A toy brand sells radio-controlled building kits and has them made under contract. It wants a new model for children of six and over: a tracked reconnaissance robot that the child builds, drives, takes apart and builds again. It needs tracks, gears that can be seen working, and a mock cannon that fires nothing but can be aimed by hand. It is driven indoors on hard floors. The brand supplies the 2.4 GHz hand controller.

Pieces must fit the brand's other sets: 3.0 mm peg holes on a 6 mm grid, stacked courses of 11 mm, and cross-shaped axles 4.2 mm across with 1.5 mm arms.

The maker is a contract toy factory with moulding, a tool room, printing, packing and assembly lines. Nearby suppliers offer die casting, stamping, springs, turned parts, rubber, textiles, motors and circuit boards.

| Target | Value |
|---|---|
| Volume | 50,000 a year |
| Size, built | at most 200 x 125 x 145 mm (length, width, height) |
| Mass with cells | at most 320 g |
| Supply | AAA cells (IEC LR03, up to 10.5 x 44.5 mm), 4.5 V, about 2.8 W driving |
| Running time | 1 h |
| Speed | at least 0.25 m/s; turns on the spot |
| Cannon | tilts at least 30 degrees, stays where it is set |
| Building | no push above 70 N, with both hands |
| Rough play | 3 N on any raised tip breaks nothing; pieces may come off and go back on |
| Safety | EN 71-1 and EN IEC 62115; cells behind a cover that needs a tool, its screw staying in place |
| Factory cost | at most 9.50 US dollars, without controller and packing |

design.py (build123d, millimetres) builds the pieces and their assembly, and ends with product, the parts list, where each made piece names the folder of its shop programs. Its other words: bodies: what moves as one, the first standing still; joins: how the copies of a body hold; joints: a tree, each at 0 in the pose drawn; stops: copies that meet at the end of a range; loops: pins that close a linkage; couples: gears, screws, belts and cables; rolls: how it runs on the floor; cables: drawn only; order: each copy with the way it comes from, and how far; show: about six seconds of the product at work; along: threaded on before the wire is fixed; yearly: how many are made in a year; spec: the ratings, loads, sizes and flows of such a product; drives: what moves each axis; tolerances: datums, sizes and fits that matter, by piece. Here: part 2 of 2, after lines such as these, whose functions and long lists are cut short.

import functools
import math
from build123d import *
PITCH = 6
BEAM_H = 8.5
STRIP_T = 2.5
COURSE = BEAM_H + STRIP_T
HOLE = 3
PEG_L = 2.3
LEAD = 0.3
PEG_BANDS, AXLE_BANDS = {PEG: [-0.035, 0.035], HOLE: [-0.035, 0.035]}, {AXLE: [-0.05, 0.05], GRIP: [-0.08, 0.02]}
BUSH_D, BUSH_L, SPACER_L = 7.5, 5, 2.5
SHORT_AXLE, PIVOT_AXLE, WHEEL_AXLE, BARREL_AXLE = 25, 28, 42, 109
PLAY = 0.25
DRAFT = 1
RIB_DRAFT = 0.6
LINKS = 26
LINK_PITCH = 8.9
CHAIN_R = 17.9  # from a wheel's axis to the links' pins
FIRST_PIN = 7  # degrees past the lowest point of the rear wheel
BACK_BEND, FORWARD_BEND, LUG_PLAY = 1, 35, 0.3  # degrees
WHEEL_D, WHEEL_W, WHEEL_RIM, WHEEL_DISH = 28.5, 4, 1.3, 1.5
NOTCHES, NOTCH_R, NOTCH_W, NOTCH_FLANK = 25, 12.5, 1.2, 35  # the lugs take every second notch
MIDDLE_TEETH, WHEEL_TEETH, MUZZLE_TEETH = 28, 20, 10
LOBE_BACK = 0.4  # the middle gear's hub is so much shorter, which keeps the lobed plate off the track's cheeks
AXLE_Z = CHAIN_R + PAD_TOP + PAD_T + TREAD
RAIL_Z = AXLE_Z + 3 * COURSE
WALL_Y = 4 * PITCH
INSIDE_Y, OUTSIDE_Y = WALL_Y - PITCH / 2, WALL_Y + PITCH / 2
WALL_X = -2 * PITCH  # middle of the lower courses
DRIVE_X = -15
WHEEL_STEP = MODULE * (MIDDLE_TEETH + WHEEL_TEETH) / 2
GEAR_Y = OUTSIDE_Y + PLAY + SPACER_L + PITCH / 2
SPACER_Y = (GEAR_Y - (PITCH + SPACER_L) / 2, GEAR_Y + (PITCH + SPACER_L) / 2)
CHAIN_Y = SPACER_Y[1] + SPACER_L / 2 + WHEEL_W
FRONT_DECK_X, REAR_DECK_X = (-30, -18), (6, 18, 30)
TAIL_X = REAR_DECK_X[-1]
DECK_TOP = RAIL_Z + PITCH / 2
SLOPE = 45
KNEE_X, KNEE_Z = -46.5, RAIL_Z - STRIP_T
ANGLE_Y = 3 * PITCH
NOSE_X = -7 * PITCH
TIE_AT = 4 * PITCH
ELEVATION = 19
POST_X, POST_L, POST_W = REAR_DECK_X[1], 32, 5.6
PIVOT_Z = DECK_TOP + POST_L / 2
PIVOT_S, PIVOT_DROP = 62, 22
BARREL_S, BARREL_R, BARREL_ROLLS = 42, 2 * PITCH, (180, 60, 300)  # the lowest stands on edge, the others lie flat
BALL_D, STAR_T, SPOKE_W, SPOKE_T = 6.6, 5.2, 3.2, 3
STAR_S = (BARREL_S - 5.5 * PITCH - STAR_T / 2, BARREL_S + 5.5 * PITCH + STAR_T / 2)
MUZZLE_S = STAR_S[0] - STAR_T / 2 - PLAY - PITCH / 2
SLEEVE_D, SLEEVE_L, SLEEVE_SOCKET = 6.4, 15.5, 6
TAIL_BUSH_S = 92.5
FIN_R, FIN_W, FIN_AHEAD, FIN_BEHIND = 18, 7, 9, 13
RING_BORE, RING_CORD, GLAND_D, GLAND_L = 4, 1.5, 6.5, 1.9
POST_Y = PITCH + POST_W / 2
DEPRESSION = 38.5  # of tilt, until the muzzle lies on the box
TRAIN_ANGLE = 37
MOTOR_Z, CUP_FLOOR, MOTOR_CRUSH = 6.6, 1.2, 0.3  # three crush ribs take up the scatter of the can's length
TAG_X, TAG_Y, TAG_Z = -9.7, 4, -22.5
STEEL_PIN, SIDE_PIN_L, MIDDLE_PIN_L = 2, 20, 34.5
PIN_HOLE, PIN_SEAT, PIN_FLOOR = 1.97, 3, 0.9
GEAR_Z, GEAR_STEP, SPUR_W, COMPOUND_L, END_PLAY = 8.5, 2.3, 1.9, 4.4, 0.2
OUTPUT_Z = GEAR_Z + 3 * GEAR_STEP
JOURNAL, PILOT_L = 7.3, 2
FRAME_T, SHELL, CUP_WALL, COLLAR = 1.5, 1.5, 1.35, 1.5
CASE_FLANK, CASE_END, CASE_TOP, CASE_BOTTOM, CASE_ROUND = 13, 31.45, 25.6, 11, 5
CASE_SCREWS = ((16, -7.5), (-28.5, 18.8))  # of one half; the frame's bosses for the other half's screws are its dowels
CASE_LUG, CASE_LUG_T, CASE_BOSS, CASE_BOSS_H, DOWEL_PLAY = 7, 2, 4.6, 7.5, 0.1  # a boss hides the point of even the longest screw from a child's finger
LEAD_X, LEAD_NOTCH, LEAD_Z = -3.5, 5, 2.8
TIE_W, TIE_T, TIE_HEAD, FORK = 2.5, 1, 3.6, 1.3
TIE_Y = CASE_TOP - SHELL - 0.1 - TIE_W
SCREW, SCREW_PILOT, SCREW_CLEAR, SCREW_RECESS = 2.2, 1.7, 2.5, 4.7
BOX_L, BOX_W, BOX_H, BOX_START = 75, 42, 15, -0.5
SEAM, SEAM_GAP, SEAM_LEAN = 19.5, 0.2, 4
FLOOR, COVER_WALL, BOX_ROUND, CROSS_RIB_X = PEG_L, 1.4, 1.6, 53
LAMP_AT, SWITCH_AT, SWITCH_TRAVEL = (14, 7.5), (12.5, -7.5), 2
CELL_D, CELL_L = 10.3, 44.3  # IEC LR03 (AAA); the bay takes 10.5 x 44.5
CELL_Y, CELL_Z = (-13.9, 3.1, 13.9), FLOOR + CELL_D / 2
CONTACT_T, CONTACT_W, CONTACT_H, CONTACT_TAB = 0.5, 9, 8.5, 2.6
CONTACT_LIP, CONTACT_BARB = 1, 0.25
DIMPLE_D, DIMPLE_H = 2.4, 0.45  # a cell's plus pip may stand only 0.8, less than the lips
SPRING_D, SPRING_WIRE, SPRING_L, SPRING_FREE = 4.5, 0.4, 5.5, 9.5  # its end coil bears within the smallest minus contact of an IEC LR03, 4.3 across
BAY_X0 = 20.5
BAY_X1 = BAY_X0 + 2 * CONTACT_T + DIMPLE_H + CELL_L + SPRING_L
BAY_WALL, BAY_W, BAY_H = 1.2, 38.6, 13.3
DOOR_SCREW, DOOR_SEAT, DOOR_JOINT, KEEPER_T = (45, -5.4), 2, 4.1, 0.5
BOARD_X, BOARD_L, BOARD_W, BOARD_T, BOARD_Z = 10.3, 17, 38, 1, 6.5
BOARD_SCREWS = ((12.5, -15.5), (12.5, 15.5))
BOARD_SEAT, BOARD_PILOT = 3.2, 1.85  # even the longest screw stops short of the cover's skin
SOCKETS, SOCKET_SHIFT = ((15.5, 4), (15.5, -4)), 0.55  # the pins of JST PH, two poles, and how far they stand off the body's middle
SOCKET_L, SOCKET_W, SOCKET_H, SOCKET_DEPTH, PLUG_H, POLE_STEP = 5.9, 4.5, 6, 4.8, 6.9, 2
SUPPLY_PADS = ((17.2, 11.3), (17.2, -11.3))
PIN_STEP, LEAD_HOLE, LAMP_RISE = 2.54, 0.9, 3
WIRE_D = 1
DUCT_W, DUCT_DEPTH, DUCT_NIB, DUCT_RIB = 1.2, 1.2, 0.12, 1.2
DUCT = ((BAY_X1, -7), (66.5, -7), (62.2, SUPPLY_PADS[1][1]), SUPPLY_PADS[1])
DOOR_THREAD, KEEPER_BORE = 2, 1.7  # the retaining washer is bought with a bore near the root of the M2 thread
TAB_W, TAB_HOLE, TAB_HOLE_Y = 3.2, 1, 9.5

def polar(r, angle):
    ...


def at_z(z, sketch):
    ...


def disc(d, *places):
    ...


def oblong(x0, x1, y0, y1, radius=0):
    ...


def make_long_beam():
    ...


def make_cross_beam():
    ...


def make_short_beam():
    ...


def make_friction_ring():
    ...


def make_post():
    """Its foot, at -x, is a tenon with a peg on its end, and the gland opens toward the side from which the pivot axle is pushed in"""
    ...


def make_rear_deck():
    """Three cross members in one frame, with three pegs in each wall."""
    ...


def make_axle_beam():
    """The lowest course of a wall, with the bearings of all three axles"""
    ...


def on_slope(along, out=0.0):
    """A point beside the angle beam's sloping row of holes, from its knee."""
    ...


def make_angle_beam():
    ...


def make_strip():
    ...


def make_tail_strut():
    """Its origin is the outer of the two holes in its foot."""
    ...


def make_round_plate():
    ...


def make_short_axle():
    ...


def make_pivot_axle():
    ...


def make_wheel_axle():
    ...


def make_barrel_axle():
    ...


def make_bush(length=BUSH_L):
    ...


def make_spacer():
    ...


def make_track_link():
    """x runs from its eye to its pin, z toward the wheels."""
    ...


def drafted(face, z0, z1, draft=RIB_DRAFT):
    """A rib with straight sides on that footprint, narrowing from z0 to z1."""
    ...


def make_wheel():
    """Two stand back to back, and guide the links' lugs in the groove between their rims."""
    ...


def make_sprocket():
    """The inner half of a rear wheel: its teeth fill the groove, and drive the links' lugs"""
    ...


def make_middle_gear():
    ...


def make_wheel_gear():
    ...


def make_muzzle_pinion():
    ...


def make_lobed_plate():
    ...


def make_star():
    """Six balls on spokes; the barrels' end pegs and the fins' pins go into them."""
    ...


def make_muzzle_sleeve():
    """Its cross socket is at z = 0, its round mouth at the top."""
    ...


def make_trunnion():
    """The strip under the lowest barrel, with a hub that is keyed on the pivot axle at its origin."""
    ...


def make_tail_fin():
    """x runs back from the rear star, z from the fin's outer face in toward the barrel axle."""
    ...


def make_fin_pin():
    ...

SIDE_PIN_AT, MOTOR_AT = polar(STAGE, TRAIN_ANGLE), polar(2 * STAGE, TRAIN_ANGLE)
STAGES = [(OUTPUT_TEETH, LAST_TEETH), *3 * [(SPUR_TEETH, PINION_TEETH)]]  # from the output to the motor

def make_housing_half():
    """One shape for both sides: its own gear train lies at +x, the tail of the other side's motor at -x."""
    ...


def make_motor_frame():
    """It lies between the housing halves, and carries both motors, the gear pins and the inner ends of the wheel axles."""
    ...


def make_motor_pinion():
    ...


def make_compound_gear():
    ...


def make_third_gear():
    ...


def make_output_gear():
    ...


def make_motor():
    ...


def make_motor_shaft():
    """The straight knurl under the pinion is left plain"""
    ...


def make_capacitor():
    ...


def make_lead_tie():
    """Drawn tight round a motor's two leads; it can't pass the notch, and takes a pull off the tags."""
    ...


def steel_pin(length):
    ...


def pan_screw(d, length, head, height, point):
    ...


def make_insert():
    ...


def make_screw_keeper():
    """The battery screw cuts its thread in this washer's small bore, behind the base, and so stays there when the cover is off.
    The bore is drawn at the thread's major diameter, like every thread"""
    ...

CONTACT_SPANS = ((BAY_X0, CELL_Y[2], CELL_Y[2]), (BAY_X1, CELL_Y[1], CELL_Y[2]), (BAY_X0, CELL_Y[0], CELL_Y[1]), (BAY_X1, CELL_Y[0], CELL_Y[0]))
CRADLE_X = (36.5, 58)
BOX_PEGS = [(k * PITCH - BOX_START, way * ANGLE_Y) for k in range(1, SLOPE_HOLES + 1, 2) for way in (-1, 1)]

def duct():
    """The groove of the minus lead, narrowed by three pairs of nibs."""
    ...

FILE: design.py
def make_box_base():
    with BuildPart() as p:
        extrude(oblong(0, BOX_L, -BOX_W / 2, BOX_W / 2, BOX_ROUND), amount=FLOOR)
        # The cells' bay
        add(drafted(oblong(BAY_X0 - BAY_WALL, BAY_X0, -BAY_W / 2, BAY_W / 2), FLOOR, BAY_H))
        add(drafted(oblong(BAY_X1, BAY_X1 + BAY_WALL, -BAY_W / 2, BAY_W / 2), FLOOR, FLOOR + CONTACT_H))
        for y, half, foot in ((DUCT[-1][1], 1.4, FLOOR), (CELL_Y[2], 1.5, FLOOR + CONTACT_H)):
            add(drafted(oblong(BAY_X0 - 3, BAY_X0 + 2, y - half, y + half), BAY_H, foot, 3), mode=Mode.SUBTRACT)
        for way in (-1, 1):
            y = DUCT[0][1] + way * (DUCT_W / 2 + 0.05)
            add(drafted(oblong(BAY_X1 - 2, BAY_X1 + 0.6, y, y + way * DUCT_RIB), FLOOR, FLOOR + CONTACT_H))
        extrude(at_z(FLOOR, duct()), amount=-DUCT_DEPTH, mode=Mode.SUBTRACT)
        for x, y0, y1 in CONTACT_SPANS:
            way = 1 if x == BAY_X0 else -1
            for y in (y0 - CONTACT_W / 2, y1 + CONTACT_W / 2):
                extrude(at_z(FLOOR, oblong(x - way * 0.6, x + way * (CONTACT_T + CONTACT_LIP), max(y - 1.1, -BAY_W / 2), min(y + 1.1, BAY_W / 2))), amount=3)
        for x, y0, y1 in CONTACT_SPANS:
            way = 1 if x == BAY_X0 else -1
            extrude(at_z(FLOOR, oblong(x, x + way * (CONTACT_T - 0.03), y0 - CONTACT_W / 2, y1 + CONTACT_W / 2)), amount=3, mode=Mode.SUBTRACT)
        with BuildSketch(Plane.XY.offset(FLOOR)):
            with Locations(*[(x, y + way * 4.7) for x in CRADLE_X for y in CELL_Y for way in (-1, 1)]):
                Rectangle(6, 1.4)
        extrude(amount=1.7)
        # Screw seats
        for at, d, seat, top in [(DOOR_SCREW, 6.4, DOOR_SEAT, DOOR_JOINT - KEEPER_T), *[(at, 7, BOARD_SEAT, BOARD_Z) for at in BOARD_SCREWS]]:
            extrude(at_z(FLOOR, disc(d, at)), amount=top - FLOOR, taper=DRAFT)
            extrude(disc(SCREW_RECESS, at), amount=seat, taper=DRAFT, mode=Mode.SUBTRACT)
            extrude(disc(SCREW_CLEAR - 0.1, at), amount=top, mode=Mode.SUBTRACT)
        for y in (-9, 9):
            add(drafted(oblong(2, 3.4, y - 2, y + 2), FLOOR, BOARD_Z))
        extrude(Pos(SOCKETS[0][0] - SOCKET_SHIFT, 0) * oblong(-3.2, 3.2, -8, 8, 1), amount=FLOOR, mode=Mode.SUBTRACT)
        extrude(disc(HOLE, *BOX_PEGS), amount=FLOOR, mode=Mode.SUBTRACT)
    return p.part


def cover_room():
    with BuildPart() as p:
        extrude(at_z(FLOOR, oblong(COVER_WALL, BOX_L - COVER_WALL, COVER_WALL - BOX_W / 2, BOX_W / 2 - COVER_WALL, 0.5)), amount=BOX_H - COVER_WALL - FLOOR, taper=DRAFT)
    return p.part


def seam(way):
    """The end face of the upper (-1) or lower (1) cover, looking into it; it leans so that the mould can shut on it."""
    c, s = polar(way, SEAM_LEAN)
    return Plane(origin=(SEAM + way * SEAM_GAP / 2, 0, BOX_H), z_dir=(c, 0, s))


def cover(way):
    with BuildPart() as p:
        extrude(at_z(FLOOR, oblong(0, BOX_L, -BOX_W / 2, BOX_W / 2, BOX_ROUND)), amount=BOX_H - FLOOR, taper=DRAFT)
        fillet(p.edges().group_by(Axis.Z)[-1], 0.8)
        add(cover_room(), mode=Mode.SUBTRACT)
        split(bisect_by=seam(way))
    return p.part


def make_receiver_cover():
    ceiling, top = BOX_H - COVER_WALL, BOARD_Z + BOARD_T
    with BuildPart() as p:
        add(cover(-1))
        for at in BOARD_SCREWS:
            extrude(at_z(ceiling, disc(4.8, at)), amount=top - ceiling, taper=DRAFT)
            extrude(at_z(top, disc(BOARD_PILOT, at)), amount=BOX_H - 1 - top, mode=Mode.SUBTRACT)
        with BuildSketch(Plane.XY.offset(BOX_H)):
            with Locations(SWITCH_AT):
                SlotOverall(9, 5.5)
        extrude(amount=-0.25, mode=Mode.SUBTRACT)
        extrude(at_z(ceiling, oblong(SWITCH_AT[0] - 2.5, SWITCH_AT[0] + 2.5, SWITCH_AT[1] - 1.4, SWITCH_AT[1] + 1.4, 0.6)), amount=COVER_WALL, mode=Mode.SUBTRACT)
        extrude(at_z(ceiling, disc(3.3, LAMP_AT)), amount=COVER_WALL, mode=Mode.SUBTRACT)
    return p.part


def make_battery_cover():
    ceiling = BOX_H - COVER_WALL
    with BuildPart() as p:
        add(cover(1))
        with BuildSketch(Plane.XY.offset(ceiling)):
            with Locations((CROSS_RIB_X, 0)):
                Rectangle(1, BOX_W - 2 * COVER_WALL)
            with Locations(*[(DOOR_SCREW[0], y) for y in CELL_Y]):
                Rectangle(34, 1)
        extrude(amount=-0.7)
        extrude(at_z(ceiling, disc(5.8, DOOR_SCREW)), amount=DOOR_JOINT - ceiling, taper=RIB_DRAFT)
        extrude(at_z(DOOR_JOINT, disc(2.94, DOOR_SCREW)), amount=4, mode=Mode.SUBTRACT)
        extrude(at_z(DOOR_JOINT + 4, disc(2.7, DOOR_SCREW)), amount=ceiling - DOOR_JOINT - 4, taper=RIB_DRAFT, mode=Mode.SUBTRACT)
    return p.part


def contact_corners(span, tab=False):
    """x, y and radius round a contact plate for one cell or two."""
    half = (span + CONTACT_W) / 2
    barb = [(half, 0.8, 0.2), (half + CONTACT_BARB, 2, 0.2), (half, 2.4, 0.2)]
    tag = [(TAB_W / 2, CONTACT_H, CONTACT_T), (TAB_W / 2, CONTACT_H + CONTACT_TAB, CONTACT_T)] if tab else []
    right = [(half, 0, CONTACT_T), *barb, (half, CONTACT_H, CONTACT_T), *tag]
    return [*right, *[(-x, y, r) for x, y, r in right[::-1]]]


def dimples(span):
    return sorted({(-span / 2, CELL_D / 2), (span / 2, CELL_D / 2)})


def contact(span, tab=False):
    """A plate with a dimple for each cell, pushed down into the slots of the bay, where its barbs bite"""
    corners = contact_corners(span, tab)
    with BuildPart() as p:
        with BuildSketch() as s:
            Polygon(*[corner[:2] for corner in corners], align=None)
            for x, y, radius in corners:
                fillet(s.vertices().sort_by_distance((x, y, 0))[0], radius)
            if tab:
                with Locations((0, TAB_HOLE_Y)):
                    Circle(TAB_HOLE / 2, mode=Mode.SUBTRACT)
        extrude(amount=CONTACT_T)
        for z, mode in ((CONTACT_T, Mode.ADD), (0, Mode.SUBTRACT)):
            with Locations(*[(x, y, z + DIMPLE_H / 2) for x, y in dimples(span)]):
                Cone(DIMPLE_D / 2 + DIMPLE_H, DIMPLE_D / 2, DIMPLE_H, mode=mode)
    return p.part


def make_terminal():
    return contact(0, tab=True)


def make_short_bridge():
    return contact(CELL_Y[2] - CELL_Y[1])


def make_long_bridge():
    return contact(CELL_Y[1] - CELL_Y[0])


def make_contact_spring():
    with BuildPart() as p:
        extrude(disc(SPRING_D), amount=SPRING_L)
        extrude(disc(SPRING_D - 2 * SPRING_WIRE), amount=SPRING_L, mode=Mode.SUBTRACT)
    return p.part


def make_cell():
    with BuildPart() as p:
        extrude(disc(CELL_D), amount=CELL_L - 1.2)
        chamfer(p.edges().filter_by(GeomType.CIRCLE), 0.4)
        extrude(disc(3.7), amount=CELL_L)
    return p.part


SWITCH_PINS = [(SWITCH_AT[0] + k * PIN_STEP, SWITCH_AT[1]) for k in (-1, 0, 1)]
LAMP_PINS = [(LAMP_AT[0] + k * PIN_STEP / 2, LAMP_AT[1]) for k in (-1, 1)]
SOCKET_PINS = [(x, y + k * POLE_STEP / 2) for x, y in SOCKETS for k in (-1, 1)]


def make_receiver_board():
    """In the box's x and y"""
    with BuildPart() as p:
        extrude(oblong(BOARD_X - BOARD_L / 2, BOARD_X + BOARD_L / 2, -BOARD_W / 2, BOARD_W / 2, 1), amount=BOARD_T)
        extrude(disc(SCREW_CLEAR - 0.1, *BOARD_SCREWS), amount=BOARD_T, mode=Mode.SUBTRACT)
        extrude(disc(LEAD_HOLE, *SWITCH_PINS, *LAMP_PINS, *SOCKET_PINS, *SUPPLY_PADS), amount=BOARD_T, mode=Mode.SUBTRACT)
    return p.part


def make_switch():
    with BuildPart() as p:
        extrude(oblong(-4.3, 4.3, -2, 2), amount=3.5)
        extrude(at_z(1, oblong(-2 - SWITCH_TRAVEL / 2, 2 + SWITCH_TRAVEL / 2, -1.5, 1.5)), amount=2, mode=Mode.SUBTRACT)
        extrude(at_z(3, oblong(-1.2 - SWITCH_TRAVEL / 2, 1.2 + SWITCH_TRAVEL / 2, -1.1, 1.1)), amount=1, mode=Mode.SUBTRACT)
        extrude(disc(0.7, *[(k * PIN_STEP, 0) for k in (-1, 0, 1)]), amount=-2.5)
    return p.part


def make_switch_knob():
    with BuildPart() as p:
        extrude(at_z(1.03, oblong(-2, 2, -1.47, 1.47)), amount=1.94)
        extrude(at_z(2, oblong(-1, 1, -1, 1)), amount=6.5)
        chamfer(p.edges().group_by(Axis.Z)[-1], LEAD)
    return p.part


def make_lamp():
    with BuildPart() as p:
        extrude(disc(3), amount=5.16)
        fillet(p.edges().sort_by(Axis.Z)[-1], 1.49)
        extrude(disc(3.8), amount=1)
        with BuildSketch():
            with GridLocations(PIN_STEP, 0, 2, 1):
                Rectangle(0.5, 0.5)
        extrude(amount=-LAMP_RISE - BOARD_T)
    return p.part


def make_socket():
    with BuildPart() as p:
        extrude(oblong(-SOCKET_W / 2, SOCKET_W / 2, -SOCKET_L / 2, SOCKET_L / 2), amount=SOCKET_H)
        extrude(at_z(SOCKET_H, oblong(0.55 - SOCKET_W / 2, SOCKET_W / 2 - 0.55, 0.55 - SOCKET_L / 2, SOCKET_L / 2 - 0.55)), amount=-SOCKET_DEPTH, mode=Mode.SUBTRACT)
        extrude(at_z(SOCKET_H, oblong(0, SOCKET_W, -0.6, 0.6)), amount=-SOCKET_DEPTH, mode=Mode.SUBTRACT)
        extrude(disc(0.7, (SOCKET_SHIFT, -POLE_STEP / 2), (SOCKET_SHIFT, POLE_STEP / 2)), amount=-3.4)
    return p.part


def make_plug():
    """In the socket's place; its rib keys it."""
    floor = SOCKET_H - SOCKET_DEPTH
    with BuildPart() as p:
        extrude(at_z(floor, oblong(0.54 - SOCKET_W / 2, SOCKET_W / 2 - 0.54, 0.54 - SOCKET_L / 2, SOCKET_L / 2 - 0.54)), amount=PLUG_H)
        chamfer(p.edges().group_by(Axis.Z)[0], LEAD)
        extrude(at_z(floor + 1, oblong(0, SOCKET_W / 2, -0.5, 0.5)), amount=PLUG_H - 1)
        extrude(at_z(floor + PLUG_H, oblong(-SOCKET_W / 2, SOCKET_W / 2, -SOCKET_L / 2, SOCKET_L / 2)), amount=-1)
    return p.part


# Places
SIDES = (-1, 1)  # left, right
WHEEL_X = (DRIVE_X - WHEEL_STEP, DRIVE_X + WHEEL_STEP)


def frame(origin, x, z):
    return Location(Plane(origin=origin, x_dir=x, z_dir=z))


def lengthwise(x, y, z):
    return frame((x, y, z), (1, 0, 0), (0, -1, 0))


def crosswise(x, z, holes=(1, 0, 0)):
    return frame((x, 0, z), (0, 1, 0), holes)


def axial(x, y, z, angle, way):
    """A piece with its z along y, that way, and its x raised by that angle."""
    c, s = polar(1, angle)
    return frame((x, y, z), (c, 0, s), (0, way, 0))


def meshed(angle, count, toward, other):
    """The angle of a gear of other teeth, which lies toward that direction from one of count teeth at that angle."""
    return toward + 180 - (angle - toward) * count / other + 180 / other


def on_track(run):
    """x and z on the pins' path, so far back from under the front axle."""
    straight, bend = 2 * WHEEL_STEP, math.pi * CHAIN_R
    half, run = divmod(run, straight + bend)
    dx, dz = (run - straight, -CHAIN_R) if run < straight else polar(CHAIN_R, math.degrees((run - straight) / CHAIN_R) - 90)
    way = -1 if half % 2 else 1
    return DRIVE_X + way * (WHEEL_STEP + dx), AXLE_Z + way * dz


def track_pins(turn=0.0):
    """The links' pins round one track, evenly spaced, when the sprocket has turned so far forward."""
    loop = 4 * WHEEL_STEP + 2 * math.pi * CHAIN_R
    runs = [2 * WHEEL_STEP + math.radians(FIRST_PIN + turn) * CHAIN_R + k * loop / LINKS for k in range(LINKS + 1)]
    for _ in range(8):
        chords = [math.dist(on_track(a), on_track(b)) for a, b in zip(runs, runs[1:])]
        runs = [run + sum(sum(chords) / LINKS - c for c in chords[:k]) for k, run in enumerate(runs)]
    return [on_track(run) for run in runs]


def link_angles(pins):
    return [math.degrees(math.atan2(b[1] - a[1], b[0] - a[0])) for a, b in zip(pins, pins[1:])]


def link_bends(turn=0.0):
    """How far each link but the first is bent against the one before."""
    angles = link_angles(track_pins(turn))
    return [(b - a + 180) % 360 - 180 for a, b in zip(angles, angles[1:])]


PINS = track_pins()
LINK_ANGLES = link_angles(PINS)
SEATED = min(LINK_ANGLES, key=lambda a: abs(a - 90)) - 90  # the lug at the back of the rear wheel
REAR_ANGLE = min((SEATED + 360 * k / NOTCHES for k in range(NOTCHES)), key=lambda a: abs((a + 30) % 60 - 30))
WHEEL_ANGLES = (REAR_ANGLE + 180, REAR_ANGLE)
DRIVE_ANGLE = min((meshed(REAR_ANGLE, WHEEL_TEETH, 180, MIDDLE_TEETH) + 360 * k / MIDDLE_TEETH for k in range(MIDDLE_TEETH)), key=lambda a: abs((a + 70) % 120 - 60))


def link_place(k, side):
    c, s = polar(1, LINK_ANGLES[k])
    x, z = [(a + b) / 2 for a, b in zip(PINS[k], PINS[k + 1])]
    return frame((x, side * CHAIN_Y, z), (c, 0, s), (-s, 0, c)) * Pos(-LINK_PITCH / 2, 0, 0)


def unit(side):
    """That side's half of the motor unit."""
    return frame((DRIVE_X, 0, AXLE_Z), (-side, 0, 0), (0, side, 0))


def train(side):
    """The places of the output gear, the third gear, the two compound gears and the motor's pinion."""
    angle, places = DRIVE_ANGLE if side < 0 else 180 - DRIVE_ANGLE, []
    for k, at in enumerate([(0, 0), SIDE_PIN_AT, (0, 0), SIDE_PIN_AT, MOTOR_AT]):
        if k:
            driven, driver = STAGES[k - 1]
            angle = meshed(angle, driven, TRAIN_ANGLE + 180 * (at == (0, 0)), driver)
        places.append(unit(side) * Pos(*at, GEAR_Z + max(3 - k, 0) * GEAR_STEP) * Rot(0, 0, angle))
    return places


def motor_place(side):
    return unit(side) * Pos(*MOTOR_AT, MOTOR_Z) * Rot(0, 0, TRAIN_ANGLE)


def xz(x, z):
    return x, 0, z


BOX = Pos(KNEE_X, 0, KNEE_Z) * frame(xz(*on_slope(BOX_START, BEAM_H / 2)), xz(*on_slope(1)), xz(*on_slope(0, 1)))
TIE = Vector(KNEE_X, 0, KNEE_Z) + xz(*on_slope(TIE_AT))
CANNON = frame((POST_X, 0, PIVOT_Z), xz(*polar(1, 90 - ELEVATION)), xz(*polar(1, -ELEVATION))) * Pos(PIVOT_DROP, 0, -PIVOT_S)
BARRELS = [CANNON * Rot(0, 0, roll) * frame((BARREL_R, 0, BARREL_S), (0, 0, 1), holes) for roll, holes in zip(BARREL_ROLLS, ((0, -1, 0), (1, 0, 0), (-1, 0, 0)))]
FINS = [CANNON * Rot(0, 0, roll) * Pos(0, 0, STAR_S[1] + STAR_T / 2) for roll in (0, 120, 240)]
COURSES = [(WALL_X, AXLE_Z + COURSE), (WALL_X, AXLE_Z + 2 * COURSE), (0, RAIL_Z)]
CONTACTS = [BOX * frame((x, (y0 + y1) / 2, FLOOR), (0, 1 if x == BAY_X0 else -1, 0), (1 if x == BAY_X0 else -1, 0, 0)) for x, y0, y1 in CONTACT_SPANS]
SPRINGS = [BOX * frame((x + way * CONTACT_T, y, CELL_Z), (0, 1, 0), (way, 0, 0)) for (x, way), y in zip(((BAY_X1, -1), (BAY_X0, 1), (BAY_X1, -1)), CELL_Y)]
BOARD = BOX * Pos(0, 0, BOARD_Z)
UNDER = Rot(180, 0, 0)


def kit_bands(part, bands):
    """The band of each pair of beads, peg hole, axle and pair of pads of a piece."""
    features = {}
    for face in part.faces().filter_by(GeomType.CYLINDER):
        arcs = [arc for arc in face.edges().filter_by(GeomType.CIRCLE) if round(2 * arc.radius, 2) in bands]
        if arcs:
            centre = min(tuple(round(v, 2) for v in arc.arc_center) for arc in arcs)
            features[centre] = {"at": [round(v, 3) for v in face.position_at(0.5, 0.5)], "size": bands[round(2 * arcs[0].radius, 2)]}
    return {"features": list(features.values())}


tolerances = {}

if __name__ == "__main__":
    long_beam, cross_beam, short_beam, strip, axle_beam, post = make_long_beam(), make_cross_beam(), make_short_beam(), make_strip(), make_axle_beam(), make_post()
    angle_beam, strut, round_plate, link, wheel, bush = make_angle_beam(), make_tail_strut(), make_round_plate(), make_track_link(), make_wheel(), make_bush()
    short_axle, wheel_axle, middle_gear, wheel_gear, lobed_plate = make_short_axle(), make_wheel_axle(), make_middle_gear(), make_wheel_gear(), make_lobed_plate()
    star, fin, fin_pin, half, compound, output, pinion = make_star(), make_tail_fin(), make_fin_pin(), make_housing_half(), make_compound_gear(), make_output_gear(), make_motor_pinion()
    motor, shaft, capacitor, side_pin, terminal, spring = make_motor(), make_motor_shaft(), make_capacitor(), steel_pin(SIDE_PIN_L), make_terminal(), make_contact_spring()
    cell, socket, plug, spacer, sprocket = make_cell(), make_socket(), make_plug(), make_spacer(), make_sprocket()
    rear_deck, trunnion, box_base, pivot_axle, barrel_axle = make_rear_deck(), make_trunnion(), make_box_base(), make_pivot_axle(), make_barrel_axle()
    muzzle_pinion, sleeve, ring = make_muzzle_pinion(), make_muzzle_sleeve(), make_friction_ring()
    third, lead_tie, screw = make_third_gear(), make_lead_tie(), pan_screw(SCREW, 9.5, 4.2, 1.83, (0.4, 1.76))
    pegged = {
        ("Wall beam", "Barrel beam"): long_beam, ("Deck beam", "Tail beam"): cross_beam, ("Corner beam", "Nose beam"): short_beam, ("Axle beam",): axle_beam, ("Strip",): strip,
        ("Angle beam",): angle_beam, ("Rear deck",): rear_deck, ("Post",): post, ("Tail strut",): strut, ("Round plate",): round_plate, ("Trunnion",): trunnion, ("Star",): star,
        ("Tail fin",): fin, ("Fin pin",): fin_pin, ("Box base",): box_base}
    keyed = {
        ("Drive axle",): short_axle, ("Pivot axle",): pivot_axle, ("Wheel axle", "Tie axle"): wheel_axle, ("Barrel axle",): barrel_axle, ("Output gear",): output,
        ("Bush", "Red bush"): bush, ("Spacer",): spacer, ("Wheel",): wheel, ("Sprocket",): sprocket, ("Wheel gear", "Muzzle gear"): wheel_gear,
        ("Middle gear",): middle_gear, ("Lobed plate",): lobed_plate, ("Muzzle pinion",): muzzle_pinion, ("Muzzle sleeve",): sleeve}
    tolerances = {name: kit_bands(part, bands) for kit, bands in ((pegged, PEG_BANDS | AXLE_BANDS), (keyed, AXLE_BANDS)) for names, part in kit.items() for name in names}
    hubs = [(x, side, angle) for side in SIDES for x, angle in zip(WHEEL_X, WHEEL_ANGLES)]
    assembly = Compound(children=[
        *[lengthwise(DRIVE_X, side * WALL_Y, AXLE_Z) * axle_beam for side in SIDES],  # Axle beam
        *[lengthwise(x, side * WALL_Y, z) * long_beam for side in SIDES for x, z in COURSES],  # Wall beam
        *[Pos(x, side * WALL_Y, z - COURSE / 2) * strip for side in SIDES for x, z in COURSES],  # Strip
        *[frame((TAIL_X, side * WALL_Y, RAIL_Z - COURSE + BEAM_H / 2 - 2.5 * PITCH), (0, 0, 1), (0, -1, 0)) * short_beam for side in SIDES],  # Corner beam
        crosswise(TAIL_X, RAIL_Z - COURSE + BEAM_H / 2 - 3.5 * PITCH) * cross_beam,  # Tail beam-1
        *[crosswise(x, RAIL_Z) * cross_beam for x in FRONT_DECK_X],  # Deck beam
        crosswise(POST_X, RAIL_Z, (0, 0, -1)) * rear_deck,  # Rear deck-1
        crosswise(NOSE_X, KNEE_Z, (-1, 0, 0)) * short_beam,  # Nose beam-1
        *[lengthwise(KNEE_X, side * ANGLE_Y, KNEE_Z) * angle_beam for side in SIDES],  # Angle beam
        axial(*TIE, SLOPE, 1) * wheel_axle,  # Tie axle-1
        *[axial(TIE.X, side * (ANGLE_Y - PITCH / 2 - BUSH_L / 2), TIE.Z, SLOPE, side) * bush for side in SIDES],  # Red bush
        *[frame((POST_X, side * PITCH, PIVOT_Z), (0, 0, 1), (0, 1, 0)) * post for side in SIDES],  # Post
        *[axial(POST_X, side * PITCH + (POST_W + RING_CORD) / 2 - GLAND_L, PIVOT_Z, 0, 1) * ring for side in SIDES],  # Friction ring
        *[frame((TAIL_X + (BEAM_H + STRIP_T) / 2, side * 3 * PITCH, RAIL_Z), (0, -side, 0), (-side, 0, 0)) * strut for side in SIDES],  # Tail strut
        *[Pos(TAIL_X, side * 2 * PITCH, DECK_TOP) * round_plate for side in SIDES],  # Round plate
        *[link_place(k, side) * link for side in SIDES for k in range(LINKS)],  # Track link
        *[axial(x, side * (CHAIN_Y + WHEEL_W - PLAY - WHEEL_AXLE / 2), AXLE_Z, angle, side) * wheel_axle for x, side, angle in hubs],  # Wheel axle
        *[axial(x, side * GEAR_Y, AXLE_Z, angle, side) * wheel_gear for x, side, angle in hubs],  # Wheel gear
        *[axial(x, side * (INSIDE_Y - PLAY - BUSH_L / 2), AXLE_Z, angle, side) * bush for x, side, angle in hubs],  # Bush
        *[axial(x, side * y, AXLE_Z, angle, side) * spacer for x, side, angle in hubs for y in SPACER_Y],  # Spacer
        *[axial(x, side * CHAIN_Y, AXLE_Z, angle, side) * wheel for x, side, angle in hubs],  # Wheel
        *[axial(x, side * CHAIN_Y, AXLE_Z, angle, -side) * wheel for x, side, angle in hubs[::2]],  # Wheel
        *[axial(x, side * CHAIN_Y, AXLE_Z, angle, -side) * sprocket for x, side, angle in hubs[1::2]],  # Sprocket
        *[axial(DRIVE_X, side * SPACER_Y[0], AXLE_Z, DRIVE_ANGLE, side) * spacer for side in SIDES],  # Spacer
        *[axial(DRIVE_X, side * (OUTPUT_Z + PILOT_L + SHORT_AXLE / 2), AXLE_Z, DRIVE_ANGLE, side) * short_axle for side in SIDES],  # Drive axle
        *[axial(DRIVE_X, side * GEAR_Y, AXLE_Z, DRIVE_ANGLE, side) * middle_gear for side in SIDES],  # Middle gear
        *[axial(DRIVE_X, side * (GEAR_Y + PITCH / 2 - LOBE_BACK), AXLE_Z, DRIVE_ANGLE, side) * lobed_plate for side in SIDES],  # Lobed plate
        unit(-1) * make_motor_frame(),  # Motor frame-1
        *[unit(side) * half for side in SIDES],  # Housing half
        *[unit(side) * Pos(*at, FRAME_T / 2 + CASE_LUG_T) * screw for side in SIDES for at in CASE_SCREWS],  # Housing screw
        *[motor_place(side) * motor for side in SIDES],  # Motor
        *[motor_place(side) * shaft for side in SIDES],  # Motor shaft
        *[motor_place(side) * Pos(TAG_X + 1, 0, TAG_Z) * capacitor for side in SIDES],  # Motor capacitor
        *[train(side)[4] * pinion for side in SIDES],  # Motor pinion
        *[train(side)[k] * compound for side in SIDES for k in (3, 2)],  # Compound gear
        *[train(side)[1] * third for side in SIDES],  # Third gear
        *[train(side)[0] * output for side in SIDES],  # Output gear
        *[unit(side) * Pos(*SIDE_PIN_AT, PIN_FLOOR) * side_pin for side in SIDES],  # Side pin
        *[unit(side) * Pos(LEAD_X, TIE_Y, LEAD_Z) * Rot(-90, 0, 0) * lead_tie for side in SIDES],  # Lead tie
        unit(-1) * Pos(0, 0, -MIDDLE_PIN_L / 2) * steel_pin(MIDDLE_PIN_L),  # Middle pin-1
        *[place * long_beam for place in BARRELS],  # Barrel beam
        *[place * Pos(0, way * COURSE / 2, 0) * Rot(90, 0, 0) * strip for place in BARRELS for way in (1, -1) if place is not BARRELS[0] or way > 0],  # Strip
        *[CANNON * Pos(0, 0, s) * star for s in STAR_S],  # Star
        CANNON * frame((-PIVOT_DROP, 0, PIVOT_S), (0, 0, 1), (0, 1, 0)) * trunnion,  # Trunnion-1
        axial(POST_X, 0, PIVOT_Z, -ELEVATION, 1) * pivot_axle,  # Pivot axle-1
        *[axial(POST_X, side * (POST_Y + PLAY + BUSH_L / 2), PIVOT_Z, -ELEVATION, side) * bush for side in SIDES],  # Red bush
        *[place * frame((FIN_R, 0, 0), (0, 0, 1), (-1, 0, 0)) * fin for place in FINS],  # Tail fin
        *[place * Pos(BARREL_R, 0, STRIP_T) * fin_pin for place in FINS],  # Fin pin
        CANNON * Pos(0, 0, MUZZLE_S - 1.5 * PITCH - SLEEVE_SOCKET + BARREL_AXLE / 2) * barrel_axle,  # Barrel axle-1
        CANNON * Pos(0, 0, MUZZLE_S) * wheel_gear,  # Muzzle gear-1
        CANNON * Pos(0, 0, MUZZLE_S - PITCH) * muzzle_pinion,  # Muzzle pinion-1
        CANNON * Pos(0, 0, MUZZLE_S - 1.5 * PITCH) * UNDER * sleeve,  # Muzzle sleeve-1
        CANNON * Pos(0, 0, STAR_S[1] + (STAR_T + BUSH_L) / 2 + PLAY) * bush,  # Bush-5
        CANNON * Pos(0, 0, TAIL_BUSH_S) * bush,  # Red bush-5
        BOX * box_base,  # Box base-1
        BOX * make_receiver_cover(),  # Receiver cover-1
        BOX * make_battery_cover(),  # Battery cover-1
        BOX * Pos(*DOOR_SCREW, DOOR_JOINT) * UNDER * make_insert(),  # Insert-1
        BOX * Pos(*DOOR_SCREW, DOOR_JOINT - KEEPER_T) * make_screw_keeper(),  # Screw keeper-1
        BOX * Pos(*DOOR_SCREW, DOOR_SEAT) * UNDER * pan_screw(DOOR_THREAD, 6, 4, 1.6, (1.5, 0.24)),  # Battery screw-1
        *[CONTACTS[k] * terminal for k in (0, 3)],  # Terminal
        CONTACTS[1] * make_short_bridge(),  # Short bridge-1
        CONTACTS[2] * make_long_bridge(),  # Long bridge-1
        *[place * spring for place in SPRINGS],  # Contact spring
        *[place * Pos(0, 0, SPRING_L) * cell for place in SPRINGS],  # Cell
        BOARD * make_receiver_board(),  # Receiver board-1
        *[BOX * Pos(*at, BOARD_SEAT) * UNDER * screw for at in BOARD_SCREWS],  # Board screw
        BOARD * Pos(*SWITCH_AT, BOARD_T) * make_switch(),  # Switch-1
        BOARD * Pos(SWITCH_AT[0] + SWITCH_TRAVEL / 2, SWITCH_AT[1], BOARD_T) * make_switch_knob(),  # Switch knob-1
        BOARD * Pos(*LAMP_AT, BOARD_T + LAMP_RISE) * make_lamp(),  # Lamp-1
        *[BOARD * Pos(x - SOCKET_SHIFT, y) * UNDER * socket for x, y in SOCKETS],  # Motor socket
        *[BOARD * Pos(x - SOCKET_SHIFT, y) * UNDER * plug for x, y in SOCKETS],  # Motor plug
    ])


def copies(name, *numbers):
    return [f"{name}-{n}" for n in numbers]


def point(place, *at):
    return list((place * Pos(*at)).position)


def way_of(place, *way):
    return list(Vector(point(place, *way)) - place.position)


def put(what, way=None, travel=12):
    return {"put": [what] if isinstance(what, str) else what, **({"from": list(way), "travel": travel} if way else {})}


def made(folder, material, finish):
    return {"folder": folder, "material": material, "finish": finish}


BLACK, WHITE, GREY, PALE, RED, GOLD, SMOKE = "#2c2c2c plastic", "#f0f0ee plastic", "#a4a6a4 plastic", "#cfd0ce plastic", "#d0202c plastic", "#a07c24 plastic", "#766e62 plastic"
ACETAL = "acetal (POM)"
MOTOR_NAME = "130-size brushed DC motor 4.5 V, 10000 rpm, 0.3 A, stall 1.2 A and 3 mN m, single-ended knurled shaft 36 long"
SWITCH_NAME = "SS12D00G5 slide switch with detent, 50 V 0.3 A"
UP, DOWN, BACK, LEFT, RIGHT = (0, 0, 1), (0, 0, -1), (1, 0, 0), (0, -1, 0), (0, 1, 0)
BOX_UP, BOX_DOWN, TAIL, MUZZLE = way_of(BOX, 0, 0, 1), way_of(BOX, 0, 0, -1), way_of(CANNON, 0, 0, 1), way_of(CANNON, 0, 0, -1)

bodies, joins, joints, loops, couples, drives, cables = {"chassis": []}, [], [], [], [], [], []
walls, trains, closing, running_gear = [], [], [], []


def press(first, *others):
    joins.extend([first, other, "press"] for other in others)


def hinge(name, parts, at):
    bodies[name] = parts
    joints.append({"name": name, "type": "hinge", "on": "chassis", "moves": name, "at": list(at), "axis": RIGHT})

# Each side's wall, gear train, wheels and track
for n, (side, name) in enumerate(zip(SIDES, ("left", "right")), 1):
    out, inward = (0, side, 0), (0, -side, 0)
    beams, strips = [copies(piece, 3 * n - 2, 3 * n - 1, 3 * n) for piece in ("Wall beam", "Strip")]
    gears = [*copies("Compound gear", 2 * n - 1, 2 * n), f"Third gear-{n}"]
    stack = [f"Axle beam-{n}", *[piece for pair in zip(strips, beams) for piece in pair]]
    for low, high in zip(stack, stack[1:]):
        press(low, high)
    press(f"Corner beam-{n}", strips[2], "Tail beam-1")
    press(beams[2], "Deck beam-1", "Deck beam-2", "Rear deck-1")
    # The motor unit isn't pressed in: its plain pegs locate it, and the two walls hold it between them
    press(f"Angle beam-{n}", beams[1], "Deck beam-1", "Nose beam-1", "Tie axle-1", "Box base-1")
    press("Tie axle-1", f"Red bush-{n}")
    press("Rear deck-1", f"Post-{n}", f"Tail strut-{n}", f"Round plate-{n}")
    press("Motor frame-1", f"Side pin-{n}")
    press(f"Motor shaft-{n}", f"Motor pinion-{n}")
    press(f"Motor socket-{n}", f"Motor plug-{n}")
    joins += [[f"Motor capacitor-{n}", f"Motor-{n}", "solder"], [f"Motor socket-{n}", "Receiver board-1", "solder"]]
    wall = [put(stack[0]), *[put(piece, UP) for piece in stack[1:]], put(f"Corner beam-{n}", DOWN)]

    track, middle, front = f"{name} track", f"{name} middle gear", f"{name} front wheel"
    hinge(middle, [*[f"{piece}-{n}" for piece in ("Drive axle", "Output gear", "Middle gear", "Lobed plate")], f"Spacer-{8 + n}"], (DRIVE_X, side * WALL_Y, AXLE_Z))
    press(*bodies[middle])
    # 58.5 to 1 at 0.9 a stage, from 0.5 mN m running and the 2.05 mN m that the cells and fuses allow at a stall
    drives.append({"joint": track, "by": [f"Motor-{n}", f"Motor shaft-{n}"], "rated": 0.016, "peak": 0.07, "speed": 1020})
    couples += [
        {"follows": middle, "drive": track, "ratio": -WHEEL_TEETH / MIDDLE_TEETH, "between": [f"Middle gear-{n}", f"Wheel gear-{2 * n}"]},
        {"follows": front, "drive": middle, "ratio": -MIDDLE_TEETH / WHEEL_TEETH, "between": [f"Wheel gear-{2 * n - 1}", f"Middle gear-{n}"]}]
    leader, wheel_before = middle, f"Output gear-{n}"
    turning = [*[[g] for g in gears[::-1]], [f"Motor pinion-{n}", f"Motor shaft-{n}"]]
    for stage, parts, place, (driven, driver) in zip(("third gear", "second gear", "first gear", "motor"), turning, train(side)[1:], STAGES):
        hinge(f"{name} {stage}", parts, place.position)
        couples.append({"follows": f"{name} {stage}", "drive": leader, "ratio": -driven / driver, "between": [parts[0], wheel_before]})
        leader, wheel_before = f"{name} {stage}", parts[0]
    trains.append([put(f"Side pin-{n}", out, 25), put([f"Motor-{n}", f"Motor shaft-{n}"], inward, 30), put(f"Motor capacitor-{n}", inward), put(f"Motor pinion-{n}", out, 15)])
    closing += [*[put(piece, out, 25) for piece in (*gears, f"Output gear-{n}", f"Lead tie-{n}", f"Housing half-{n}")], put(copies("Housing screw", 2 * n - 1, 2 * n), out, 30)]

    running_gear += [put(piece, out, 25) for piece in (f"Drive axle-{n}", f"Spacer-{8 + n}", f"Middle gear-{n}")]
    links = copies("Track link", *range(LINKS * (n - 1) + 1, LINKS * n + 1))
    inner_wheels = [f"Wheel-{4 + n}", f"Sprocket-{n}"]
    for k, joint, x, inner in zip((2 * n - 1, 2 * n), (front, track), WHEEL_X, inner_wheels):
        outside = [f"Spacer-{2 * k - 1}", f"Wheel gear-{k}", f"Spacer-{2 * k}"]
        hinge(joint, [f"Wheel axle-{k}", f"Bush-{k}", *outside, inner, f"Wheel-{k}"], (x, side * WALL_Y, AXLE_Z))
        press(*bodies[joint])
        wall += [put(f"Wheel axle-{k}", out, 30), put(f"Bush-{k}", inward, 20)]
        running_gear += [put(piece, out, 25) for piece in outside]
    walls.append({"group": f"{name} wall", "steps": wall})

    # Each link hinges on the one before, and a loop closes the track. Every link is seated in the sprocket in turn;
    # the joints name only the one that is entering it now, with the play of its lug
    chain = [f"{name} link {k}" for k in range(1, LINKS + 1)]
    pins = [[x, side * CHAIN_Y, z] for x, z in PINS]
    bodies |= {body: [link] for body, link in zip(chain, links)}
    joints.append({"name": chain[0], "type": "hinge", "on": track, "moves": chain[0], "at": [WHEEL_X[1], side * CHAIN_Y, AXLE_Z], "axis": LEFT, "range": [-LUG_PLAY, LUG_PLAY]})
    for k, bend in enumerate(link_bends(), 1):
        joints.append({"name": chain[k], "type": "hinge", "on": chain[k - 1], "moves": chain[k], "at": pins[k], "axis": LEFT, "range": [-BACK_BEND - bend, FORWARD_BEND - bend], "limp": True})
        joins.append([links[k], links[k - 1], "snap"])
    loops.append({"between": [chain[-1], chain[0]], "at": pins[0], "axis": LEFT})
    clipped = [{"put": [links[k]], "path": [way_of(link_place(k, side), 4, 0, 0), way_of(link_place(k, side), 0, 0, -12)]} for k in range(1, LINKS)]
    running_gear += [
        put(f"Lobed plate-{n}", out), put(inner_wheels, out),
        {"group": f"{name} chain", "steps": [put(links[0]), *clipped]},
        put(f"@{name} chain", out, 25), put(copies("Wheel", 2 * n - 1, 2 * n), out, 15)]

press("Motor frame-1", "Middle pin-1")
press("Box base-1", "Terminal-1", "Terminal-2", "Short bridge-1", "Long bridge-1")
press("Battery cover-1", "Insert-1")  # the knurled insert is pressed in hot
contacts = []
for k, (plate, place) in enumerate(zip(("Terminal-2", "Long bridge-1", "Short bridge-1"), SPRINGS), 1):
    joins.append([f"Contact spring-{k}", plate, "solder"])
    contacts.append({"group": f"contact {k}", "steps": [put(plate), put(f"Contact spring-{k}", way_of(place, 0, 0, 1))]})
joins += [[part, "Receiver board-1", "solder"] for part in ("Switch-1", "Lamp-1")]

# The cannon
bodies["cannon"] = [*copies("Barrel beam", 1, 2, 3), *copies("Strip", *range(7, 12)), "Star-1", "Star-2", "Trunnion-1", "Pivot axle-1", "Red bush-3", "Red bush-4", *copies("Tail fin", 1, 2, 3), *copies("Fin pin", 1, 2, 3)]
bodies["muzzle"] = ["Barrel axle-1", "Muzzle gear-1", "Muzzle pinion-1", "Muzzle sleeve-1", "Bush-5", "Red bush-5"]
bodies["switch"] = ["Switch knob-1"]
press(*bodies["muzzle"])
press("Pivot axle-1", "Trunnion-1", "Red bush-3", "Red bush-4")
barrels = []
for k, (place, (over, under)) in enumerate(zip(BARRELS, (("Strip-7", "Trunnion-1"), copies("Strip", 8, 9), copies("Strip", 10, 11))), 1):
    press(f"Barrel beam-{k}", over, under, "Star-1", "Star-2")
    press(f"Fin pin-{k}", "Star-2")
    barrels.append({"group": f"barrel {k}", "steps": [put(f"Barrel beam-{k}"), put(over, way_of(place, 0, 1, 0)), put(under, way_of(place, 0, -1, 0))]})
joints += [
    {"name": "cannon tilt", "type": "hinge", "on": "chassis", "moves": "cannon", "at": [POST_X, 0, PIVOT_Z], "axis": RIGHT, "range": [-DEPRESSION, 0], "holds_by": ["Friction ring-1", "Pivot axle-1"]},
    {"name": "muzzle roll", "type": "hinge", "on": "cannon", "moves": "muzzle", "at": point(CANNON, 0, 0, STAR_S[0]), "axis": TAIL},
    {"name": "power switch", "type": "slide", "on": "chassis", "moves": "switch", "at": point(BOARD, *SWITCH_AT, BOARD_T + 2), "axis": way_of(BOX, -1, 0, 0), "range": [0, SWITCH_TRAVEL], "holds_by": ["Switch-1", "Switch knob-1"]},
]

# Motor rail: three AAA cells give 4.5 V and 0.6 A running, through a transistor against reversed cells, a resettable fuse of 1.5 A and a
# transistor that the slide switch turns on, to two H-bridges of 1.8 A. Each bridge feeds its motor through a resettable fuse of its own (it holds
# 0.35 A and trips at 0.75; a stall draws 0.82), a keyed plug and a pair of 26 AWG wires.
# Receiver rail: 3.3 V and 23 mA from a regulator behind a diode and 100 uF, which the motors can't drain.
# The switch cuts both drives. There are no brakes, encoders or sensors
# The hand transmitter is left out, and so is the controller's program: it must stop the motors when the signal is lost, and chop them at 1 kHz
# for 0.3 s after each start or reversal, so that the cells top the receiver's capacitor up in the gaps
OVER_CASE = (AXLE_Z + CASE_TOP + RAIL_Z - BEAM_H / 2) / 2
for side, (socket_x, socket_y) in zip(SIDES, SOCKETS):
    rear = unit(-side)  # the half that holds this motor's tail
    for pole, colour in zip((-1, 1), ("red", "black")):
        lane = -side * (LEAD_Z + pole * WIRE_D / 2)
        notch = point(rear, LEAD_X, CASE_TOP - 1, abs(lane))
        tag = point(motor_place(side), TAG_X, pole * TAG_Y, TAG_Z)
        plug_at = (socket_x, -socket_y + side * pole * POLE_STEP / 2, BOARD_Z - SOCKET_H + SOCKET_DEPTH - PLUG_H)
        cables.append({"d": WIRE_D, "finish": f"{colour} plastic", "through": [
            ["chassis", point(BOX, *plug_at), BOX_DOWN],
            ["chassis", [NOSE_X - 10, lane, KNEE_Z - 10], BACK],
            ["chassis", [NOSE_X, lane, KNEE_Z - 6], [1, 0, 0.25]],
            ["chassis", [FRONT_DECK_X[0] - 3, lane, OVER_CASE], BACK],
            ["chassis", [notch[0] - 4, lane, OVER_CASE], BACK],
            ["chassis", notch, DOWN],
            ["chassis", point(rear, LEAD_X, TIE_Y - END_PLAY - FORK, abs(lane)), DOWN],
            ["chassis", point(rear, LEAD_X - 1.5 + 0.7 * pole, 14 + pole, 9), way_of(rear, -0.3, -0.6, 0.75)],
            ["chassis", tag, way_of(rear, -0.3, -0.3, 0.9)]]})
DUCT_Z, RISER_X = FLOOR - DUCT_DEPTH + WIRE_D / 2 + 0.05, BAY_X1 - WIRE_D
cables += [
    {"d": WIRE_D, "finish": "red plastic", "through": [
        ["chassis", point(BOX, BAY_X0, CELL_Y[2], FLOOR + TAB_HOLE_Y), way_of(BOX, -1, 0, 0)],
        ["chassis", point(BOX, *SUPPLY_PADS[0], BOARD_Z + BOARD_T), way_of(BOX, -0.2, -0.5, -0.8)]]},
    {"d": WIRE_D, "finish": "black plastic", "through": [
        ["chassis", point(BOX, RISER_X, CELL_Y[0], FLOOR + TAB_HOLE_Y), way_of(BOX, 0, 1, 0.1)],
        ["chassis", point(BOX, RISER_X, DUCT[0][1], FLOOR + CONTACT_H - 0.5), BOX_DOWN],
        ["chassis", point(BOX, RISER_X, DUCT[0][1], DUCT_Z + 3 * WIRE_D), BOX_DOWN],
        ["chassis", point(BOX, DUCT[1][0] + 1, DUCT[1][1], DUCT_Z), way_of(BOX, -1, 0, 0)],
        ["chassis", point(BOX, (DUCT[1][0] + DUCT[2][0]) / 2, (DUCT[1][1] + DUCT[2][1]) / 2, DUCT_Z), way_of(BOX, -1, -1, 0)],
        ["chassis", point(BOX, DUCT[2][0] - 1, DUCT[2][1], DUCT_Z), way_of(BOX, -1, 0, 0)],
        ["chassis", point(BOX, BAY_X0, DUCT[2][1], DUCT_Z), way_of(BOX, -1, 0, 0)],
        ["chassis", point(BOX, *SUPPLY_PADS[1], BOARD_Z), BOX_UP]]},
]


def driving(quarters):
    steps = []
    for quarter in quarters:
        turn = quarter * 180 / NOTCHES
        move = {"roll": quarter * LINK_PITCH / 4}
        for name in ("left", "right"):
            move[f"{name} track"] = -turn
            move |= {f"{name} link {k}": now - drawn for k, (drawn, now) in enumerate(zip(link_bends(), link_bends(turn)), 2)}
        steps.append({"move": move, "seconds": 0.07, "steady": True})
    return steps


product = {
    "name": "Tracked reconnaissance robot, radio-controlled toy building kit",
    "yearly": 50000,
    "pieces": {
        "Axle beam": made("axle_beam", "ABS", BLACK),
        "Wall beam": made("long_beam", "ABS", BLACK),
        "Barrel beam": made("long_beam", "ABS", WHITE),
        "Strip": made("strip", "ABS", BLACK),
        "Corner beam": made("short_beam", "ABS", BLACK),
        "Nose beam": made("short_beam", "ABS", WHITE),
        "Tail beam": made("cross_beam", "ABS", BLACK),
        "Deck beam": made("cross_beam", "ABS", WHITE),
        "Rear deck": made("rear_deck", "ABS", WHITE),
        "Angle beam": made("angle_beam", "ABS", PALE),
        "Post": made("post", "ABS", BLACK),
        "Tail strut": made("tail_strut", "ABS", WHITE),
        "Round plate": made("round_plate", "ABS", GREY),
        "Track link": made("track_link", ACETAL, BLACK),
        "Wheel": made("wheel", "ABS", GREY),
        "Sprocket": made("sprocket", "PA6", GREY),
        "Wheel gear": made("wheel_gear", "PA6", GREY),
        "Muzzle gear": made("wheel_gear", "PA6", PALE),
        "Middle gear": made("middle_gear", ACETAL, GREY),
        "Lobed plate": made("lobed_plate", "ABS", GREY),
        "Wheel axle": made("wheel_axle", ACETAL, GREY),
        "Tie axle": made("wheel_axle", ACETAL, RED),
        "Drive axle": made("short_axle", ACETAL, PALE),
        "Pivot axle": made("pivot_axle", ACETAL, BLACK),
        "Barrel axle": made("barrel_axle", ACETAL, BLACK),
        "Bush": made("bush", "ABS", GREY),
        "Spacer": made("spacer", "ABS", GREY),
        "Red bush": made("bush", "ABS", RED),
        "Star": made("star", "ABS", GOLD),
        "Trunnion": made("trunnion", "ABS", BLACK),
        "Tail fin": made("tail_fin", "ABS", WHITE),
        "Fin pin": made("fin_pin", "ABS", BLACK),
        "Muzzle pinion": made("muzzle_pinion", "PA6", PALE),
        "Muzzle sleeve": made("muzzle_sleeve", "ABS", PALE),
        "Motor frame": made("motor_frame", "ABS", BLACK),
        "Housing half": made("housing_half", "ABS", BLACK),
        "Motor pinion": made("motor_pinion", ACETAL, WHITE),
        "Compound gear": made("compound_gear", ACETAL, WHITE),
        "Third gear": made("third_gear", ACETAL, WHITE),
        "Output gear": made("output_gear", "PA6", WHITE),
        "Box base": made("box_base", "PC", SMOKE),
        "Receiver cover": made("receiver_cover", "PC", SMOKE),
        "Battery cover": made("battery_cover", "PC", SMOKE),
        "Terminal": made("terminal", "brass C260", "nickel"),
        "Short bridge": made("short_bridge", "brass C260", "nickel"),
        "Long bridge": made("long_bridge", "brass C260", "nickel"),
        "Contact spring": made("contact_spring", "spring steel", "nickel"),
        "Receiver board": made("receiver_board", "FR4", "green"),
        "Motor": {"bought": MOTOR_NAME, "finish": "zinc steel", "material": "steel", "grams": 16},
        "Motor shaft": {"bought": MOTOR_NAME, "finish": "steel", "material": "steel", "grams": 0.9},
        "Motor capacitor": {"bought": "ceramic capacitor 100 nF 50 V", "finish": "#c8862c plastic", "grams": 0.1},
        "Lead tie": {"bought": "cable tie 2.5 x 100, cut off", "finish": BLACK, "material": "PA6", "grams": 0.1},
        "Friction ring": {"bought": f"ORING {RING_BORE}x{RING_CORD}"},
        "Side pin": {"bought": f"ISO2338 {STEEL_PIN}x{SIDE_PIN_L}"},
        "Middle pin": {"bought": f"ground steel gear shaft {STEEL_PIN} x {MIDDLE_PIN_L}", "finish": "steel", "material": "steel", "grams": 0.8},
        "Housing screw": {"bought": "TAPPING 2.2x9.5"},
        "Board screw": {"bought": "TAPPING 2.2x9.5"},
        "Battery screw": {"bought": "ISO7045 M2x6"},
        "Screw keeper": {"bought": f"retaining washer for M2, {KEEPER_BORE} x 4 x {KEEPER_T}", "finish": WHITE, "material": "PA6", "grams": 0.01,
                         "threads": [{"male": False, "d": DOOR_THREAD, "pitch": 0.4, "from": [0, 0, 0], "to": [0, 0, KEEPER_T]}]},
        "Insert": {"bought": "INSERT M2x4"},
        "Cell": {"bought": "CELL AAA", "grams": 11.5},
        "Switch": {"bought": SWITCH_NAME, "finish": "steel", "grams": 0.4},
        "Switch knob": {"bought": SWITCH_NAME, "finish": PALE, "grams": 0.1},
        "Lamp": {"bought": "LED 3", "finish": RED},
        "Motor socket": {"bought": "JST B2B-PH-K socket, 2 poles, 2 A", "finish": WHITE, "material": "PA6", "grams": 0.2},
        "Motor plug": {"bought": "JST PHR-2 plug, 2 poles, 2 A", "finish": WHITE, "material": "PA6", "grams": 0.1},
    },
    "bodies": bodies,
    "joins": joins,
    "joints": joints,
    "stops": [
        {"joint": "cannon tilt", "at": 0, "between": ["Tail fin-2", "Tail strut-1"]},
        {"joint": "cannon tilt", "at": -DEPRESSION, "between": ["Muzzle sleeve-1", "Receiver cover-1"]},
        *[{"joint": "power switch", "at": at, "between": ["Switch knob-1", "Switch-1"]} for at in (0, SWITCH_TRAVEL)],
    ],
    "loops": loops,
    "couples": couples,
    "drives": drives,
    "rolls": {"along": [-1, 0, 0], "wheels": []},  # it runs on its tracks, 111 a turn of the sprockets: no wheel touches the floor
    "cables": cables,
    "tolerances": tolerances,
    "order": [
        # The motors' leads are soldered on and tied before the halves close, and come out with their plugs on
        {"group": "motor unit", "steps": [
            put("Motor frame-1"), put("Middle pin-1", RIGHT, 35), *trains[0], *trains[1], *closing]},
        *walls,
        {"group": "nose", "steps": [
            put("Angle beam-1"), put("Nose beam-1", RIGHT), put("Tie axle-1", RIGHT), put(copies("Red bush", 1, 2), RIGHT, 40), put("Angle beam-2", RIGHT), put("Deck beam-1", BACK)]},
        put("@left wall"), put("@motor unit", RIGHT, 25), {"put": ["@nose"], "path": [[0, PEG_L + 0.5, 0], [-25, 0, 25]]}, put(["Deck beam-2", "Rear deck-1", "Tail beam-1"], RIGHT), put("@right wall", RIGHT, 25),
        *running_gear,
        *[{"group": f"post {n}", "steps": [put(f"Post-{n}"), put(f"Friction ring-{n}", RIGHT)]} for n in (1, 2)],
        put("@post 1", UP), put("@post 2", UP), put(copies("Round plate", 1, 2), UP), put(copies("Tail strut", 1, 2), BACK),
        *barrels,
        {"group": "cannon", "steps": [
            put("Star-1"), *[put(f"@barrel {k}", TAIL) for k in (1, 2, 3)], put("Star-2", TAIL),
            put(copies("Tail fin", 1, 2, 3), TAIL, 15), put(copies("Fin pin", 1, 2, 3), TAIL, 20),
            put("Barrel axle-1", TAIL, BARREL_AXLE), *[put(f"Muzzle {piece}-1", MUZZLE, 25) for piece in ("gear", "pinion", "sleeve")], put("Bush-5", TAIL, 15), put("Red bush-5", TAIL)]},
        put("@cannon", UP, 30), put("Pivot axle-1", RIGHT, 30),
        put("Red bush-3", LEFT), put("Red bush-4", RIGHT),
        {"group": "board", "steps": [put("Receiver board-1"), put(["Switch-1", "Switch knob-1"], BOX_UP), put("Lamp-1", BOX_UP), put(copies("Motor socket", 1, 2), BOX_DOWN)]},
        {"group": "battery cover", "steps": [put("Battery cover-1"), put("Insert-1", BOX_DOWN)]},
        *contacts,
        {"group": "box", "steps": [
            put("Box base-1"), put("Terminal-1", BOX_UP), *[put(f"@contact {k}", BOX_UP) for k in (1, 2, 3)],
            put("@board", BOX_UP), put("Receiver cover-1", BOX_UP, 15), put(copies("Board screw", 1, 2), BOX_DOWN, 15),
            put("Battery screw-1", BOX_DOWN), put("Screw keeper-1", BOX_UP), put(copies("Cell", 1, 2, 3), BOX_UP, 15), put("@battery cover", BOX_UP, 15)]},
        put("@box", BOX_UP), put(copies("Motor plug", 1, 2), BOX_DOWN, 8),
    ],
    "show": [
        {"move": {"power switch": SWITCH_TRAVEL}, "seconds": 0.4},
        *driving(range(1, 21)),
        {"move": {"cannon tilt": -25}, "seconds": 0.9},
        {"move": {"muzzle roll": 720}, "seconds": 1},
        {"move": {"cannon tilt": 0}, "seconds": 0.9},
        *driving(range(19, -1, -1)),
    ],
    "spec": {"size": [170, 110, 130], "grams": 290, "volts": 4.5, "watts": 2.8, "run_hours": 1, "use": "toy"},
}
